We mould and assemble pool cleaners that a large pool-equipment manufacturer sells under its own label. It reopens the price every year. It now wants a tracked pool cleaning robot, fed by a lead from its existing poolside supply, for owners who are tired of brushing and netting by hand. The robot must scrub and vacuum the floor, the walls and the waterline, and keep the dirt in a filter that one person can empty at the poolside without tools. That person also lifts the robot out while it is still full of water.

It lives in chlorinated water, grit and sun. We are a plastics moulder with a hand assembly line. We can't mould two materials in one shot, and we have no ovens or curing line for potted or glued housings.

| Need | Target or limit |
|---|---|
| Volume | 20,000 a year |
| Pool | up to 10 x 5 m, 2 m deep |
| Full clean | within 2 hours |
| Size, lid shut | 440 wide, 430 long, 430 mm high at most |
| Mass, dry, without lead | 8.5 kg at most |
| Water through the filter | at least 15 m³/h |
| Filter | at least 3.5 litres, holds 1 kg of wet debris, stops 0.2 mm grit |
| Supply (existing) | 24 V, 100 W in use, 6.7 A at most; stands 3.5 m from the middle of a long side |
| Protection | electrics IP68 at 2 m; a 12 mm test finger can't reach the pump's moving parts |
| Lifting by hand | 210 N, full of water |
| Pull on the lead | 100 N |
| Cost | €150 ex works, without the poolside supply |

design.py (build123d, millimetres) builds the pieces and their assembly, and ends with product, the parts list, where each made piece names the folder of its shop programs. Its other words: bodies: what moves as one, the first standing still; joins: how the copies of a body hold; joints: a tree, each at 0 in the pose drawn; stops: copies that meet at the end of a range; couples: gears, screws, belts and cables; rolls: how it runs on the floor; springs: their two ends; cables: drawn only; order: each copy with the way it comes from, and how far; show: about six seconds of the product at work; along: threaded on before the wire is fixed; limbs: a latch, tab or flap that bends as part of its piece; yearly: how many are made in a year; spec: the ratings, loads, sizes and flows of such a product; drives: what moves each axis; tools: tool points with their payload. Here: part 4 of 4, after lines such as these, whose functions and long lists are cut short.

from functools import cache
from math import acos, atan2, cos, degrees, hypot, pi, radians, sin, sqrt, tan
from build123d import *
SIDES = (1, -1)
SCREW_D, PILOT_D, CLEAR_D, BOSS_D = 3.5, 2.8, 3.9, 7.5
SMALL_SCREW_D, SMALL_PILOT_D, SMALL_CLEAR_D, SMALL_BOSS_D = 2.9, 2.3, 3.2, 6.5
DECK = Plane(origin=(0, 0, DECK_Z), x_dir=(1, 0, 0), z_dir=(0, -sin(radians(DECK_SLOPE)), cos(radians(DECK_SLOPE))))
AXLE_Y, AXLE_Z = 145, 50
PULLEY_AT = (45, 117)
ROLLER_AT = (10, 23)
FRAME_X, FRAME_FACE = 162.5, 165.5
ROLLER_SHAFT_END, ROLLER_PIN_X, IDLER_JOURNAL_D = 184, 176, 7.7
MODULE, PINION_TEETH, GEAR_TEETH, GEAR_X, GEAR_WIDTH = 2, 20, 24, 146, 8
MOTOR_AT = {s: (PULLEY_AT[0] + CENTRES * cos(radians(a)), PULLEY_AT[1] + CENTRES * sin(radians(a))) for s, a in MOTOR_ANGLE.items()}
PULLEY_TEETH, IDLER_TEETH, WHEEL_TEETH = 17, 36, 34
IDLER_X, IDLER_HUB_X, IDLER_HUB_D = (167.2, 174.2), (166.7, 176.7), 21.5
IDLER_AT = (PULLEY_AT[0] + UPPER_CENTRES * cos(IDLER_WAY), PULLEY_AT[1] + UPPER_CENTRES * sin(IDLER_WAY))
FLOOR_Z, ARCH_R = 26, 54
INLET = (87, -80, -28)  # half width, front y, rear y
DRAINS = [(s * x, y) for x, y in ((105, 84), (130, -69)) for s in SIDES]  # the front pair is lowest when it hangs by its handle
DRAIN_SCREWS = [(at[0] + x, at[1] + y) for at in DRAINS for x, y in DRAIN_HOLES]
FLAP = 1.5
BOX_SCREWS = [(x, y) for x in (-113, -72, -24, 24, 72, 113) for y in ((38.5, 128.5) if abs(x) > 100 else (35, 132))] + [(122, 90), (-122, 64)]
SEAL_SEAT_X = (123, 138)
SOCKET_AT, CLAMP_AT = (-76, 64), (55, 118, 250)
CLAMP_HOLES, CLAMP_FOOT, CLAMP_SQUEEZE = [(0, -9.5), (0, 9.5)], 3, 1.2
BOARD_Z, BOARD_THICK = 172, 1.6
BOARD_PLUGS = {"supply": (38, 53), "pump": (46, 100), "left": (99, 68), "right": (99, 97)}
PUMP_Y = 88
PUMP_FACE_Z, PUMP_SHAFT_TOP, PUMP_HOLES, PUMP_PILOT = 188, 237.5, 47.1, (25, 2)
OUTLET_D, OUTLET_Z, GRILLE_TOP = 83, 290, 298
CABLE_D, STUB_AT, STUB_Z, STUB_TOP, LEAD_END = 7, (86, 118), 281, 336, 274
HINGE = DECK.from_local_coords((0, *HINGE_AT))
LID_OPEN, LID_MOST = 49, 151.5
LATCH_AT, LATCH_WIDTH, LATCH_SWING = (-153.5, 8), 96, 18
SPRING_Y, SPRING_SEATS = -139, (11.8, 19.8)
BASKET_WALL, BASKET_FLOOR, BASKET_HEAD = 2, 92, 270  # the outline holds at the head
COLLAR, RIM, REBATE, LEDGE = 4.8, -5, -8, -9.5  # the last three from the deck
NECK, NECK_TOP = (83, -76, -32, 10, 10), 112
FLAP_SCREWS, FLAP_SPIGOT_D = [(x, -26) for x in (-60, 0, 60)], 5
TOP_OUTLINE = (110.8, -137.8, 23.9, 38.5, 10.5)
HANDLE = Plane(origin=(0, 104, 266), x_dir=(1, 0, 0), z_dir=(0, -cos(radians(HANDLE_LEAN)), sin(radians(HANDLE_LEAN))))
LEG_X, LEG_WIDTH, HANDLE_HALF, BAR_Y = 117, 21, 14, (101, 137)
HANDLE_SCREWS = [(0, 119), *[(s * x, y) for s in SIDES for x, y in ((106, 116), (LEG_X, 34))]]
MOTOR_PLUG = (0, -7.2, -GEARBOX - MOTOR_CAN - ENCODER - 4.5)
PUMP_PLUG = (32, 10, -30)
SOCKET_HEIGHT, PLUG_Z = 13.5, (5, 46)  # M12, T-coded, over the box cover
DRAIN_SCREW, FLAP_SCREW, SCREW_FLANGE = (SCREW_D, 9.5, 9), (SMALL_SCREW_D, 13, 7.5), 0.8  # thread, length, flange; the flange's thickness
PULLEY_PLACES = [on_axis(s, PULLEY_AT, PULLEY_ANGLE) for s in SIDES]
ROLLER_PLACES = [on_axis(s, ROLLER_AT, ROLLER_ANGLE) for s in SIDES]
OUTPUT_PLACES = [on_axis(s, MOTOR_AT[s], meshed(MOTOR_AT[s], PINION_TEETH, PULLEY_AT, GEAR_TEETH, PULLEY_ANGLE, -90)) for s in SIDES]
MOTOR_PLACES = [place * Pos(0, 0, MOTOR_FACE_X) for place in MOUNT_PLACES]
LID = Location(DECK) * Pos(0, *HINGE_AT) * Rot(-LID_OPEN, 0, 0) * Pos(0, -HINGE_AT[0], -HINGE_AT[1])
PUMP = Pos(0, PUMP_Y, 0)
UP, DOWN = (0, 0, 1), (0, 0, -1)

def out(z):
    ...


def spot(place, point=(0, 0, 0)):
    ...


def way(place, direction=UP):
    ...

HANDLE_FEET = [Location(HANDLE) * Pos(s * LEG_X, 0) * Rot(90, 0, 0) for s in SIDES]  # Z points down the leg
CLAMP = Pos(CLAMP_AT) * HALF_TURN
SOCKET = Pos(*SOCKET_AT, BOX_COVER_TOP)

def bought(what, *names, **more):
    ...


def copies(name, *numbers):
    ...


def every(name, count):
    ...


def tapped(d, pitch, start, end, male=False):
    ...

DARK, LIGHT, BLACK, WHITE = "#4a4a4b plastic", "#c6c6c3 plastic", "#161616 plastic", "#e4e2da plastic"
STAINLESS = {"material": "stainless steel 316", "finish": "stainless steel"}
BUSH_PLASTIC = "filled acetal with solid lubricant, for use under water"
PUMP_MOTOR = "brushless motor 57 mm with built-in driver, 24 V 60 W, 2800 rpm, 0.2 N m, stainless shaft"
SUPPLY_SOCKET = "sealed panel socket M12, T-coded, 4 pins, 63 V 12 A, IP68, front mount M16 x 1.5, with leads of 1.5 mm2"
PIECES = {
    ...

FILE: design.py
    **bought(PUMP_MOTOR, "Pump motor", material="aluminium and steel", finish="blackened steel", grams=460),
    **bought(PUMP_MOTOR, "Pump motor shaft", **STAINLESS, grams=35,
             threads=[tapped(4, 0.7, (0, 0, PUMP_SHAFT_TOP - PUMP_FACE_Z), (0, 0, PUMP_SHAFT_TOP - PUMP_FACE_Z - 12))]),
    **bought(SUPPLY_SOCKET, "Supply socket", **STAINLESS, grams=20,
             threads=[tapped(16, 1.5, (0, 0, 0), (0, 0, -9), True), tapped(12, 1, (0, 0, 4), (0, 0, SOCKET_HEIGHT), True)]),
    **bought(SUPPLY_SOCKET, "Socket nut", **STAINLESS, grams=8, threads=[tapped(16, 1.5, (0, 0, 0), (0, 0, 5))]),
    **bought("straight cable plug M12, T-coded, 63 V 12 A, IP68, stainless collar", "Supply plug", material="TPU", finish="black rubber", grams=14,
             threads=[tapped(12, 1, (0, 0, PLUG_Z[0]), (0, 0, SOCKET_HEIGHT))]),
    **bought("floating supply lead with swivel, keyed plugs and foam floats that lift 40 g a metre, 7 mm, 2 x 1.5 mm2 and a signal core, 24 V",
             "Supply lead", material="TPU", finish="#2b2b2b rubber", grams=2.3),
    **bought("flanged plain bush 15 x 17 x 12, flange 23, plastic", "Wheel bush", material=BUSH_PLASTIC, finish="dark grey plastic", grams=1.15),
    **bought("flanged plain bush 8 x 10 x 10, flange 15, plastic", "Pulley bush", material=BUSH_PLASTIC, finish="dark grey plastic", grams=0.55),
    **bought("ORING 34x2.5", "Bridge O-ring", material="rubber EPDM"),
    **bought("wet ball bearing 608, acetal races, stainless 316 balls", "Wet bearing inner ring", "Wet bearing outer ring", material="acetal (POM)",
             finish=WHITE, grams=2.5),
    **bought("BEARING 688", "Dry bearing inner ring", "Dry bearing outer ring"),
    **bought("rotary shaft seal 8 x 22 x 7, type A, nbr, stainless spring", "Lip seal", material="rubber NBR", finish="black rubber", grams=5.1),
    **bought("slotted spring pin ISO 8752 3 x 16, heavy duty, stainless", "Cross pin", material="stainless steel 304", finish="stainless steel",
             grams=0.5), **bought("knurled pin 4 x 28, stainless", "Hinge pin", **STAINLESS, grams=2.8), **bought("knurled pin 3 x 12, stainless", "Latch pin", **STAINLESS, grams=0.7),
    **bought("DIN6799 6", "Clip", **STAINLESS), **bought("ISO4026 M4x5", "Set screw"),
    **bought("ISO7089 M4", "Shaft washer", **STAINLESS), **bought("ISO7045 M4x10", "Shaft screw", **STAINLESS),
    **bought("ISO7045 M3x10", "Motor screw"),
    **bought("ISO7040 M5", "Handle nut", **STAINLESS), **bought("large washer ISO7093 M5, 15 x 1, stainless", "Handle washer", **STAINLESS,
                                                                 grams=1.2), **bought("ISO7045 M5x20", "Handle bolt", **STAINLESS),
    **bought("TAPPING 3.5x19", "Cover screw", "Ballast screw", **STAINLESS),
    **bought("TAPPING 3.5x13", "Frame screw", "Box screw", "Pump screw", "Duct screw", "Clamp screw", "Grille screw", "Inlet screw", "Body screw",
             "Shell screw", "Mount screw", **STAINLESS),
    **bought("TAPPING 3.5x9.5", "Foot screw", **STAINLESS),
    **bought("TAPPING 2.9x13", "Board screw", "Hinge screw", "Handle screw", "Rail screw", **STAINLESS),
    **bought("flange-head tapping screw 3.5 x 9.5, flange 9, stainless", "Drain screw", **STAINLESS, grams=1.3,
             threads=[tapped(SCREW_D, -1.3, (0, 0, 0), (0, 0, -DRAIN_SCREW[1]), True)]),
    **bought("flange-head tapping screw 2.9 x 13, flange 7.5, stainless", "Flap screw", **STAINLESS, grams=1,
             threads=[tapped(SMALL_SCREW_D, -1.1, (0, 0, 0), (0, 0, -FLAP_SCREW[1]), True)]),
}

ACROSS = [1, 0, 0]
NAMES = {1: "left", 2: "right"}
MOTOR_RPM, MOTOR_TORQUE, MOTOR_PEAK, PUMP_RPM = 110, 1.5, 1.9, 2800

# Each axle floats free in both of its wheels, and is listed with the left one
BODIES = {
    "body": ["Chassis-1"],
    **{f"{side} output": [f"Output shaft-{k}", f"Coupling-{k}", f"Drive motor shaft-{k}", f"Pinion-{k}", f"Set screw-{k}", f"Clip-{k + 2}",
                          *copies("Dry bearing inner ring", k, k + 2), *copies("Cross pin", k + 4, k + 6)] for k, side in NAMES.items()},
    **{f"{side} pulley": [f"Pulley shaft-{k}", f"Pulley-{k}", f"Final gear-{k}", f"Clip-{k}", *copies("Cross pin", k, k + 2)]
       for k, side in NAMES.items()},
    **{f"{side} idler gear": [f"Idler gear-{k}"] for k, side in NAMES.items()},
    **{f"{side} front wheel": [f"Wheel-{k}", f"Wheel cap-{k}", f"Brush core-{k}", f"Core plug-{k}", f"Inner skin-{k}", f"{side.title()} skin-1"]
       + (["Axle-1", *copies("Shaft washer", 1, 2), *copies("Shaft screw", 1, 2)] if k == 1 else []) for k, side in NAMES.items()},
    **{f"{side} rear wheel": [f"Drive wheel-{k}", f"Wheel cap-{k + 2}"]
       + (["Axle-2", *copies("Shaft washer", 3, 4), *copies("Shaft screw", 3, 4)] if k == 1 else []) for k, side in NAMES.items()},
    "roller": ["Roller shaft-1", "Roller gear-1", "Cross pin-9", *every("Roller", 3), *every("Roller ring", 6), *every("Wet bearing inner ring", 2)],
    "idler": ["Roller gear-2"],
    "impeller": ["Impeller-1", "Pump motor shaft-1", "Shaft washer-5", "Shaft screw-5"],
    "lid": ["Lid-1", "Vent valve-1", "Latch spring-1"],
    "latch": ["Latch-1", *every("Latch pin", 2)],
    "basket": ["Basket-1", "Front mesh-1", "Rear mesh-1", "Inlet flap-1", *every("Side mesh", 2), *every("Basket rail", 2), *every("Rail screw", 4),
               *every("Flap screw", len(FLAP_SCREWS)), "Basket top-1", "Top mesh-1", "Top seal-1"],
}

# The moulded seats may hold a bush or a wet bearing's rings only lightly: flanges, shoulders and hubs keep them in
JOINS = [
    *[join for k, side in NAMES.items() for join in (
        *[[f"Wheel bush-{n}", f"{side.title()} frame-1", "press"] for n in (k, k + 2)],
        [f"Pulley bush-{k}", f"{side.title()} frame-1", "press"], [f"Pulley bush-{k + 2}", f"{side.title()} cover-1", "press"],
        [f"Wet bearing outer ring-{k}", f"{side.title()} frame-1", "press"], [f"Wet bearing inner ring-{k}", "Roller shaft-1", "press"],
        *[[f"Dry bearing outer ring-{n}", f"Motor mount-{k}", "press"] for n in (k, k + 2)],
        *[[f"Dry bearing inner ring-{n}", f"Output shaft-{k}", "press"] for n in (k, k + 2)],
        *[[f"Cross pin-{n}", f"Pulley shaft-{k}", "press"] for n in (k, k + 2)],
        *[[f"Cross pin-{n}", f"Output shaft-{k}", "press"] for n in (k + 4, k + 6)],
        [f"Core plug-{k}", f"Brush core-{k}", "press"], [f"Inner skin-{k}", f"Brush core-{k}", "press"],
        [f"{side.title()} skin-1", f"Brush core-{k}", "press"],
        [f"Hinge pin-{k}", f"Hinge block-{k}", "press"], [f"Latch pin-{k}", "Latch-1", "press"],
        [f"Side mesh-{k}", "Basket-1", "weld"])],
    *[[f"Lip seal-{k}", "Motor box-1" if k < 5 else "Heat bridge-1", "press"] for k in range(1, 7)],
    *[[f"Roller-{k}", "Roller shaft-1", "press"] for k in (1, 2, 3)], *[[f"Roller ring-{k}", f"Roller-{(k + 1) // 2}", "press"] for k in range(1, 7)],
    ["Cross pin-9", "Roller shaft-1", "press"], ["Roller gear-1", "Roller shaft-1", "press"],
    ["Front mesh-1", "Basket-1", "weld"], ["Rear mesh-1", "Basket-1", "weld"], ["Top mesh-1", "Basket top-1", "weld"],
    ["Basket top-1", "Basket-1", "snap"], ["Inlet seal-1", "Inlet plate-1", "glue"], ["Top seal-1", "Basket top-1", "press"],
    # thread locker, on the screws that turn or shake
    *[[f"Shaft screw-{k}", f"Axle-{(k + 1) // 2}", "glue"] for k in range(1, 5)], ["Shaft screw-5", "Pump motor shaft-1", "glue"],
    *[[f"Set screw-{k}", f"Coupling-{k}", "glue"] for k in NAMES],
    *[[f"Motor screw-{k}", f"Drive gearbox-{(k + 3) // 4}", "glue"] for k in range(1, 9)],
    ["Vent valve-1", "Lid-1", "snap"], ["Cable relief-1", "Upper shell-1", "snap"],
    ["Supply lead-1", "Cable relief-1", "press"],  # the cable clamp under the deck takes its pull
]


def hinge(name, at, moves=None, on="body", axis=ACROSS, **more):
    return {"name": name, "type": "hinge", "on": on, "moves": moves or name, "at": [round(v, 2) for v in at], "axis": axis, **more}


JOINTS = [
    *[joint for s, side in zip(SIDES, NAMES.values()) for joint in (
        hinge(f"{side} drive", (s * SEAL_SEAT_X[0], *MOTOR_AT[s]), f"{side} output"), hinge(f"{side} pulley", (s * FRAME_FACE, *PULLEY_AT)),
        hinge(f"{side} idler gear", (s * IDLER_HUB_X[0], *IDLER_AT)),
        hinge(f"{side} front wheel", (s * FRAME_FACE, -AXLE_Y, AXLE_Z)), hinge(f"{side} rear wheel", (s * FRAME_FACE, AXLE_Y, AXLE_Z)))],
    hinge("roller", (FRAME_FACE, *ROLLER_AT)), hinge("idler", (-ROLLER_SHAFT_END - 3, *ROLLER_AT)),
    hinge("impeller", (0, PUMP_Y, PUMP_FACE_Z), axis=list(UP)),
    hinge("lid", HINGE, range=[LID_OPEN - LID_MOST, LID_OPEN], holds_by="posed", after={"latch": -LATCH_SWING}),
    hinge("latch", spot(LID, (0, *LATCH_AT)), on="lid", range=[-LATCH_SWING, 0]),
    {"name": "basket", "type": "slide", "on": "body", "moves": "basket", "at": [0, -50, BASKET_FLOOR], "axis": list(UP), "range": [0, 200],
     "comes_out": True, "holds_by": "hand", "after": {"lid": LID_OPEN - LID_MOST}},
]

COUPLES = [couple for k, side in NAMES.items() for couple in (
    {"follows": f"{side} pulley", "drive": f"{side} drive", "ratio": -PINION_TEETH / GEAR_TEETH, "between": [f"Final gear-{k}", f"Pinion-{k}"]},
    {"follows": f"{side} idler gear", "drive": f"{side} pulley", "ratio": -PULLEY_TEETH / IDLER_TEETH, "between": [f"Idler gear-{k}", f"Pulley-{k}"]},
    {"follows": f"{side} rear wheel", "drive": f"{side} idler gear", "ratio": -IDLER_TEETH / WHEEL_TEETH,
     "between": [f"Drive wheel-{k}", f"Idler gear-{k}"]},
    *[{"follows": joint, "drive": f"{side} rear wheel", "between": [wheel, f"Drive wheel-{k}"], "belt": f"Track-{k}"}
      for joint, wheel in ((f"{side} front wheel", f"Wheel-{k}"), (("roller", "idler")[k - 1], f"Roller gear-{k}"))])]


def put(names, start=UP, travel=30, **more):
    return {"put": [names] if isinstance(names, str) else names, "from": list(start), "travel": travel, **more}


def group(name, first, *steps):
    return {"group": name, "steps": [{"put": [first]}, *steps]}


def bearing(kind, k):
    return [f"{kind} bearing inner ring-{k}", f"{kind} bearing outer ring-{k}"]


def outward(k, sign=1):
    return [sign * SIDES[k - 1], 0, 0]


def frame_steps(k):
    """A side frame, and the idler gear, which lies behind the drive wheel, and both wheels on it."""
    name = f"{NAMES[k].title()} frame"
    return [group(name, f"{name}-1", put([*copies("Wheel bush", k, k + 2), f"Pulley bush-{k}"], outward(k), 14),
                  put(bearing("Wet", k), outward(k), 12)),
            put(f"@{name}", outward(k), 40), put(copies("Frame screw", 2 * k - 1, 2 * k), outward(k, -1), 16),
            put(f"Idler gear-{k}", outward(k), 20), put([f"Wheel-{k}", f"Drive wheel-{k}"], outward(k), 45)]


def brush_steps(k):
    name = f"{NAMES[k]} brush"
    return [group(name, f"Brush core-{k}", put(f"Core plug-{k}", outward(k, -1), 15), put(f"Inner skin-{k}", outward(k), 165),
                  put(f"{NAMES[k].title()} skin-1", outward(k), 90)),
            put(f"@{name}", (-1, 0, 0), 360)]


def track_steps(k):
    name, radial = f"{NAMES[k].title()} cover", way(PULLEY_PLACES[k - 1], ACROSS)
    return [group(f"{NAMES[k]} pulley shaft", f"Pulley shaft-{k}", put(f"Cross pin-{k}", radial, 20)),
            put(f"@{NAMES[k]} pulley shaft", outward(k), 55), put(f"Cross pin-{k + 2}", radial, 40), put(f"Pulley-{k}", outward(k), 30),
            {"put": [f"Final gear-{k}"], "path": [[-19 * SIDES[k - 1], 0, 0], [0, -60, 0], [0, 0, 80]]}, put(f"Clip-{k}", radial, 40),
            put(f"Roller gear-{k}", outward(k), 25), put(f"Track-{k}", outward(k), 30),
            group(name, f"{name}-1", put(f"Pulley bush-{k + 2}", outward(k, -1), 35)), put(f"@{name}", outward(k), 35),
            put(copies("Cover screw", *range(3 * k - 2, 3 * k + 1)), outward(k, -1), 60), put(copies("Wheel cap", k, k + 2), outward(k), 18),
            put(copies("Shaft washer", k, k + 2), outward(k), 15), put(copies("Shaft screw", k, k + 2), outward(k), 22)]


def drive_steps(k):
    """Each drive is built on the bench and slid into its bore. Its seals follow, back first, over a fitting sleeve on the shaft.
    A tube through the mount's nose backs the inner bearing as the shaft goes in; the outer one is then pressed on by both rings."""
    name, radial = f"{NAMES[k]} drive", way(OUTPUT_PLACES[k - 1], ACROSS)
    return [group(f"{NAMES[k]} shaft", f"Output shaft-{k}", put(f"Coupling-{k}", outward(k, -1), 12), put(f"Cross pin-{k + 4}", radial, 20)),
            group(name, f"Motor mount-{k}", put(bearing("Dry", k), outward(k, -1), 40), put(f"@{NAMES[k]} shaft", outward(k, -1), 85),
                  put(bearing("Dry", k + 2), outward(k), 42),
                  put([f"Drive gearbox-{k}", f"Drive motor-{k}", f"Drive motor shaft-{k}"], outward(k, -1), 25),
                  put(copies("Motor screw", *range(4 * k - 3, 4 * k + 1)), outward(k), 50), put(f"Set screw-{k}", radial, 20)),
            {"put": [f"@{name}"], "path": [[-45.5 * SIDES[k - 1], 0, 0], [0, 0, 150]]}, put(copies("Mount screw", 2 * k - 1, 2 * k), UP, 150),
            put(f"Lip seal-{2 * k - 1}", outward(k), 36), put(f"Lip seal-{2 * k}", outward(k), 30),
            put(f"Cross pin-{k + 6}", radial, 20), put(f"Pinion-{k}", outward(k), 22), put(f"Clip-{k + 2}", radial, 25)]


BACKWARD, DOWN_THE_LEG = way(Location(HANDLE), DOWN), way(HANDLE_FEET[0])
ORDER = [
    {"put": ["Chassis-1"]},
    # left side first: axles, brushes and roller go in from the right, before the right frame
    *frame_steps(1), put(every("Axle", 2), (-1, 0, 0), 385), *brush_steps(1), *brush_steps(2),
    *[group(f"roller {k}", f"Roller-{k}", put(f"Roller ring-{2 * k - 1}", ACROSS, 16), put(f"Roller ring-{2 * k}", (-1, 0, 0), 16))
      for k in (1, 2, 3)],
    group("roller", "Roller shaft-1", put("@roller 1", ACROSS, 235), put("@roller 2", ACROSS, 130), put("@roller 3", (-1, 0, 0), 130)),
    put("@roller", (-1, 0, 0), 360),
    *frame_steps(2), put("Cross pin-9", way(ROLLER_PLACES[0], ACROSS), 25),
    # the sealed motor unit; the pump's seals go on over a fitting sleeve too, and the motors are plugged in with the cover held 120 up
    group("heat bridge", "Heat bridge-1", put("Bridge O-ring-1")),
    group("cover", "Box cover-1", put("Supply socket-1"), put("Socket nut-1", DOWN), put("@heat bridge", DOWN, 45),
          put(["Pump motor-1", "Pump motor shaft-1"], DOWN, 70), put(every("Pump screw", 4), DOWN, 70), put("Lip seal-5", UP, 45),
          put("Lip seal-6", UP, 40), {"put": ["Control board-1"], "path": [[0, 0, -3], [120, 0, 0]]}, put(every("Board screw", 4), DOWN, 50)),
    group("motor unit", "Motor box-1", put("Ballast-1", UP, 160), put(every("Ballast screw", 2), UP, 160), *drive_steps(1), *drive_steps(2),
          put("Gasket-1"), put("@cover", UP, 120), put(every("Box screw", len(BOX_SCREWS)), UP, 50),
          put("Impeller-1"), put("Shaft washer-5"), put("Shaft screw-5"), put("Duct-1"), put(every("Duct screw", 4), UP, 90)),
    put("@motor unit", UP, 140), put(every("Foot screw", 4), DOWN, 20), *track_steps(1), *track_steps(2),
    group("inlet", "Inlet plate-1", put("Inlet seal-1", UP, 15)), put("@inlet", DOWN, 85), put(every("Inlet screw", 4), DOWN, 20),
    put(every("Drain flap", len(DRAINS)), DOWN, 10), put(every("Drain screw", len(DRAIN_SCREWS)), DOWN, 15),
    # the shells, with handle, hinges and lead; the lead's plug goes through the deck, and is screwed on from the basket's well
    group("handle", "Handle front-1", put([*every("Float", 2), *every("Handle washer", 2)], BACKWARD, 20), put(every("Handle nut", 2), BACKWARD, 20),
          put("Handle rear-1", BACKWARD, 20), put(every("Handle screw", len(HANDLE_SCREWS)), BACKWARD, 30)),
    group("shells", "Upper shell-1", put("@handle", [-v for v in DOWN_THE_LEG], 40), put(every("Foot plate", 2), DOWN_THE_LEG, 40),
          put(every("Handle bolt", 2), DOWN_THE_LEG, 25), put(every("Hinge block", 2)), put(every("Hinge screw", 4)),
          group("lead", "Supply lead-1", put("Cable relief-1", DOWN, 65)), put("@lead", UP, 20), put("Cable clamp-1", DOWN),
          put(every("Clamp screw", 2), DOWN), group("lower shell", "Lower shell-1", put(every("Nose float", 2))),
          put("@lower shell", DOWN, 110), put(every("Shell screw", 4), DOWN, 150)),
    put("@shells", UP, 210), put(every("Body screw", 4), DOWN, 95),
    {"put": ["Supply plug-1"], "path": [[0, 0, 10], [0, -70, 0], [0, 0, 90]]}, put("Grille-1", UP, 20), put("Grille screw-1", UP, 20),
    # basket and lid
    group("basket", "Basket-1", put("Inlet flap-1", UP, 180), put(every("Flap screw", len(FLAP_SCREWS)), UP, 180),
          *[{"put": [mesh], "path": [[x, y, 0], [0, 0, 190]]}
            for mesh, x, y in (("Side mesh-1", -8, 0), ("Side mesh-2", 8, 0), ("Front mesh-1", 0, 8), ("Rear mesh-1", 0, -8))],
          *[step for k in NAMES for step in (put(f"Basket rail-{k}", outward(k), 10), put(copies("Rail screw", 2 * k - 1, 2 * k), outward(k), 20))]),
    put("@basket", UP, 200), group("basket top", "Basket top-1", put("Top mesh-1", way(Location(DECK), DOWN), 10),
                                   put("Top seal-1", way(Location(DECK), DOWN), 10)),
    {"put": ["@basket top"], "turn": {"at": spot(Location(DECK), (0, TOP_OUTLINE[2], REBATE)), "axis": ACROSS, "angle": -6},
     "path": [[0, -3, -0.45], [0, 0, 40]]},
    group("lid", "Lid-1", put("Vent valve-1", way(LID), 10), put("Latch spring-1", way(LID), 12), put("Latch-1", way(LID, (0, -1, 0)), 40),
          *[put(f"Latch pin-{k}", outward(k), 12) for k in NAMES]),
    put("@lid", way(LID, (0, -1, 0)), 40), *[put(f"Hinge pin-{k}", outward(k), 32) for k in NAMES],
]


def cable(d, *points):
    return {"d": d, "finish": "black rubber", "through": [["body", list(at), list(heading)] for at, heading in points]}


def plug(name):
    return (*BOARD_PLUGS[name], BOARD_Z - BOARD_THICK), UP


CLAMP_EYE = Vector(spot(CLAMP, (0, 0, 1 - CLAMP_SQUEEZE / 2)))
PLUG_TOP = Vector(spot(SOCKET, (0, 0, PLUG_Z[1])))

product = {
    "name": "Tracked pool cleaning robot",
    "yearly": 20000,
    "pieces": PIECES,
    "bodies": BODIES,
    "joins": JOINS,
    "joints": JOINTS,
    "couples": COUPLES,
    "stops": [{"joint": "lid", "at": LID_OPEN, "between": ["Lid-1", "Upper shell-1"]}, {"joint": "latch", "at": 0, "between": ["Latch-1", "Lid-1"]},
              {"joint": "lid", "at": LID_OPEN - LID_MOST, "between": ["Lid-1", "Grille-1"]},
              {"joint": "basket", "at": 0, "between": ["Basket-1", "Chassis-1"]}],
    "limbs": [{"name": "inlet flap", "of": "Inlet flap-1", "box": [[-90, NECK[1] - 5, -1], [90, NECK[2] + 1, 6]],
               "at": [0, NECK[2] + 1, NECK_TOP + FLAP], "axis": ACROSS, "range": [-60, 0]}],
    "rolls": {"along": [0, -1, 0], "wheels": [[f"{side} front wheel", f"{side.title()} skin-1"] for side in NAMES.values()],
              "driven_by": "left front wheel"},
    "springs": [{"copy": "Latch spring-1", "from": ["lid", spot(LID, (0, SPRING_Y, SPRING_SEATS[0]))],
                 "to": ["latch", spot(LID, (0, SPRING_Y, SPRING_SEATS[1]))]}],
    "drives": [*[{"joint": f"{side} drive", "by": [f"Drive gearbox-{k}", f"Drive motor shaft-{k}"], "rated": MOTOR_TORQUE, "peak": MOTOR_PEAK,
                  "speed": 6 * MOTOR_RPM} for k, side in NAMES.items()],
               {"joint": "impeller", "by": ["Pump motor-1", "Pump motor shaft-1"], "rated": 0.2, "peak": 0.3, "speed": 6 * PUMP_RPM}],
    "tools": [{"on": "Basket-1", "at": [0, -50, 150], "payload_kg": 1}],
    # Rails: 24 V from the poolside supply of 6.7 A, whose stop button and overload trip cut it; 16 m of lead, which drop 1.5 V in use, to the
    #        sealed socket, J1 and the time-lag fuse F1 of 6.3 A. It draws 4 A in use, and 6.1 A with all three motors at their limits.
    #        3.3 V, 0.1 A from converter U1 for controller U2, the motion sensor and the encoders.
    # Pump motor, 2.7 A in use; its own driver limits it to 3.4 A, which gives 0.2 N m at full speed and 0.3 at the start: shunt R13 with
    #        amplifier U6, plug J2, four-core lead with its speed input and pulse.
    # Left and right gear motors, 0.6 A in use, 1 A at their rated torque, limited to 1.32 A, which gives 1.9 N m: H-bridges U4 and U5, plugs
    #        J3 and J4, six-core leads that carry the Hall encoders too, each with a service loop for lifting the cover.
    # Motion sensor U3 and thermistor R9 sit on the board. No brakes.
    "cables": [
        cable(CABLE_D, ((*STUB_AT, LEAD_END), DOWN), *[(CLAMP_EYE + Vector(x, 0, 0), (-1, 0, 0)) for x in (4.5, -4.5)], ((0, 134, 246), (-1, 0, 0)),
              ((-56, 122, 255), (-0.75, -0.55, 0.35)), (PLUG_TOP + Vector(0, 22, 22), (0, -1, 0)), (PLUG_TOP, DOWN)),
        cable(4, (spot(SOCKET, (0, 0, -9)), DOWN), ((-52, 54, 150), (1, -0.15, -0.1)), ((18, 52, 148), ACROSS), plug("supply")),
        cable(3.5, (spot(PUMP * out(PUMP_FACE_Z), PUMP_PLUG), ACROSS), ((48, 92, 156), (1, -0.3, -0.3)), ((66, 96, 146), (0, 0.5, -1)),
              ((56, 104, 137), (-1, 0, 0)), ((46, 103, 148), UP), plug("pump")),
        cable(3, (spot(MOTOR_PLACES[0], MOTOR_PLUG), (-1, 0, 0)), ((-62, 58, 88), UP), ((-78, 53, 106), (-1, 0, 0.2)), ((-94, 53, 122), UP),
              ((-76, 53, 137), ACROSS), ((-20, 54, 112), ACROSS), ((70, 60, 124), (1, 0.2, 0.5)), plug("left")),
        cable(3, (spot(MOTOR_PLACES[1], MOTOR_PLUG), ACROSS), ((62, 102, 98), (0, 0.6, -0.8)), ((40, 113, 84), (-1, 0, -0.3)), ((26, 113, 72), DOWN),
              ((44, 113, 62), ACROSS), ((84, 112, 62), ACROSS), ((102, 110, 84), UP), plug("right")),
    ],
    "order": ORDER,
    "show": [{"move": {"latch": -LATCH_SWING}, "seconds": 0.3}, {"move": {"lid": LID_OPEN}, "seconds": 1}, {"move": {"latch": 0}, "seconds": 0.3},
             {"move": {"left drive": -1080, "right drive": -1080, "impeller": 3600}, "seconds": 3, "steady": True},
             {"move": {"left drive": -1620, "right drive": -540, "impeller": 5400}, "seconds": 1.5, "steady": True}],
    "spec": {"size": [400, 390, None], "grams": 7400, "volts": 24, "watts": 100, "ip": 68,
             "flows": [{"of": "water", "bar": 0.035, "in": [0, (INLET[1] + INLET[2]) / 2, FLOOR_Z], "out": [22, PUMP_Y, OUTLET_Z + 2],
                        "open": {"inlet flap": -60, "lid": LID_OPEN}}],
             "loads": [{"on": "Handle front-1", "newtons": 210, "way": list(UP),
                        "at": spot(Location(HANDLE), (0, BAR_Y[0], 5))},  # lifted out, full of water
                       {"on": "Upper shell-1", "newtons": 100, "way": ACROSS, "at": list(CLAMP_AT)}]},  # drawn in by its lead
}
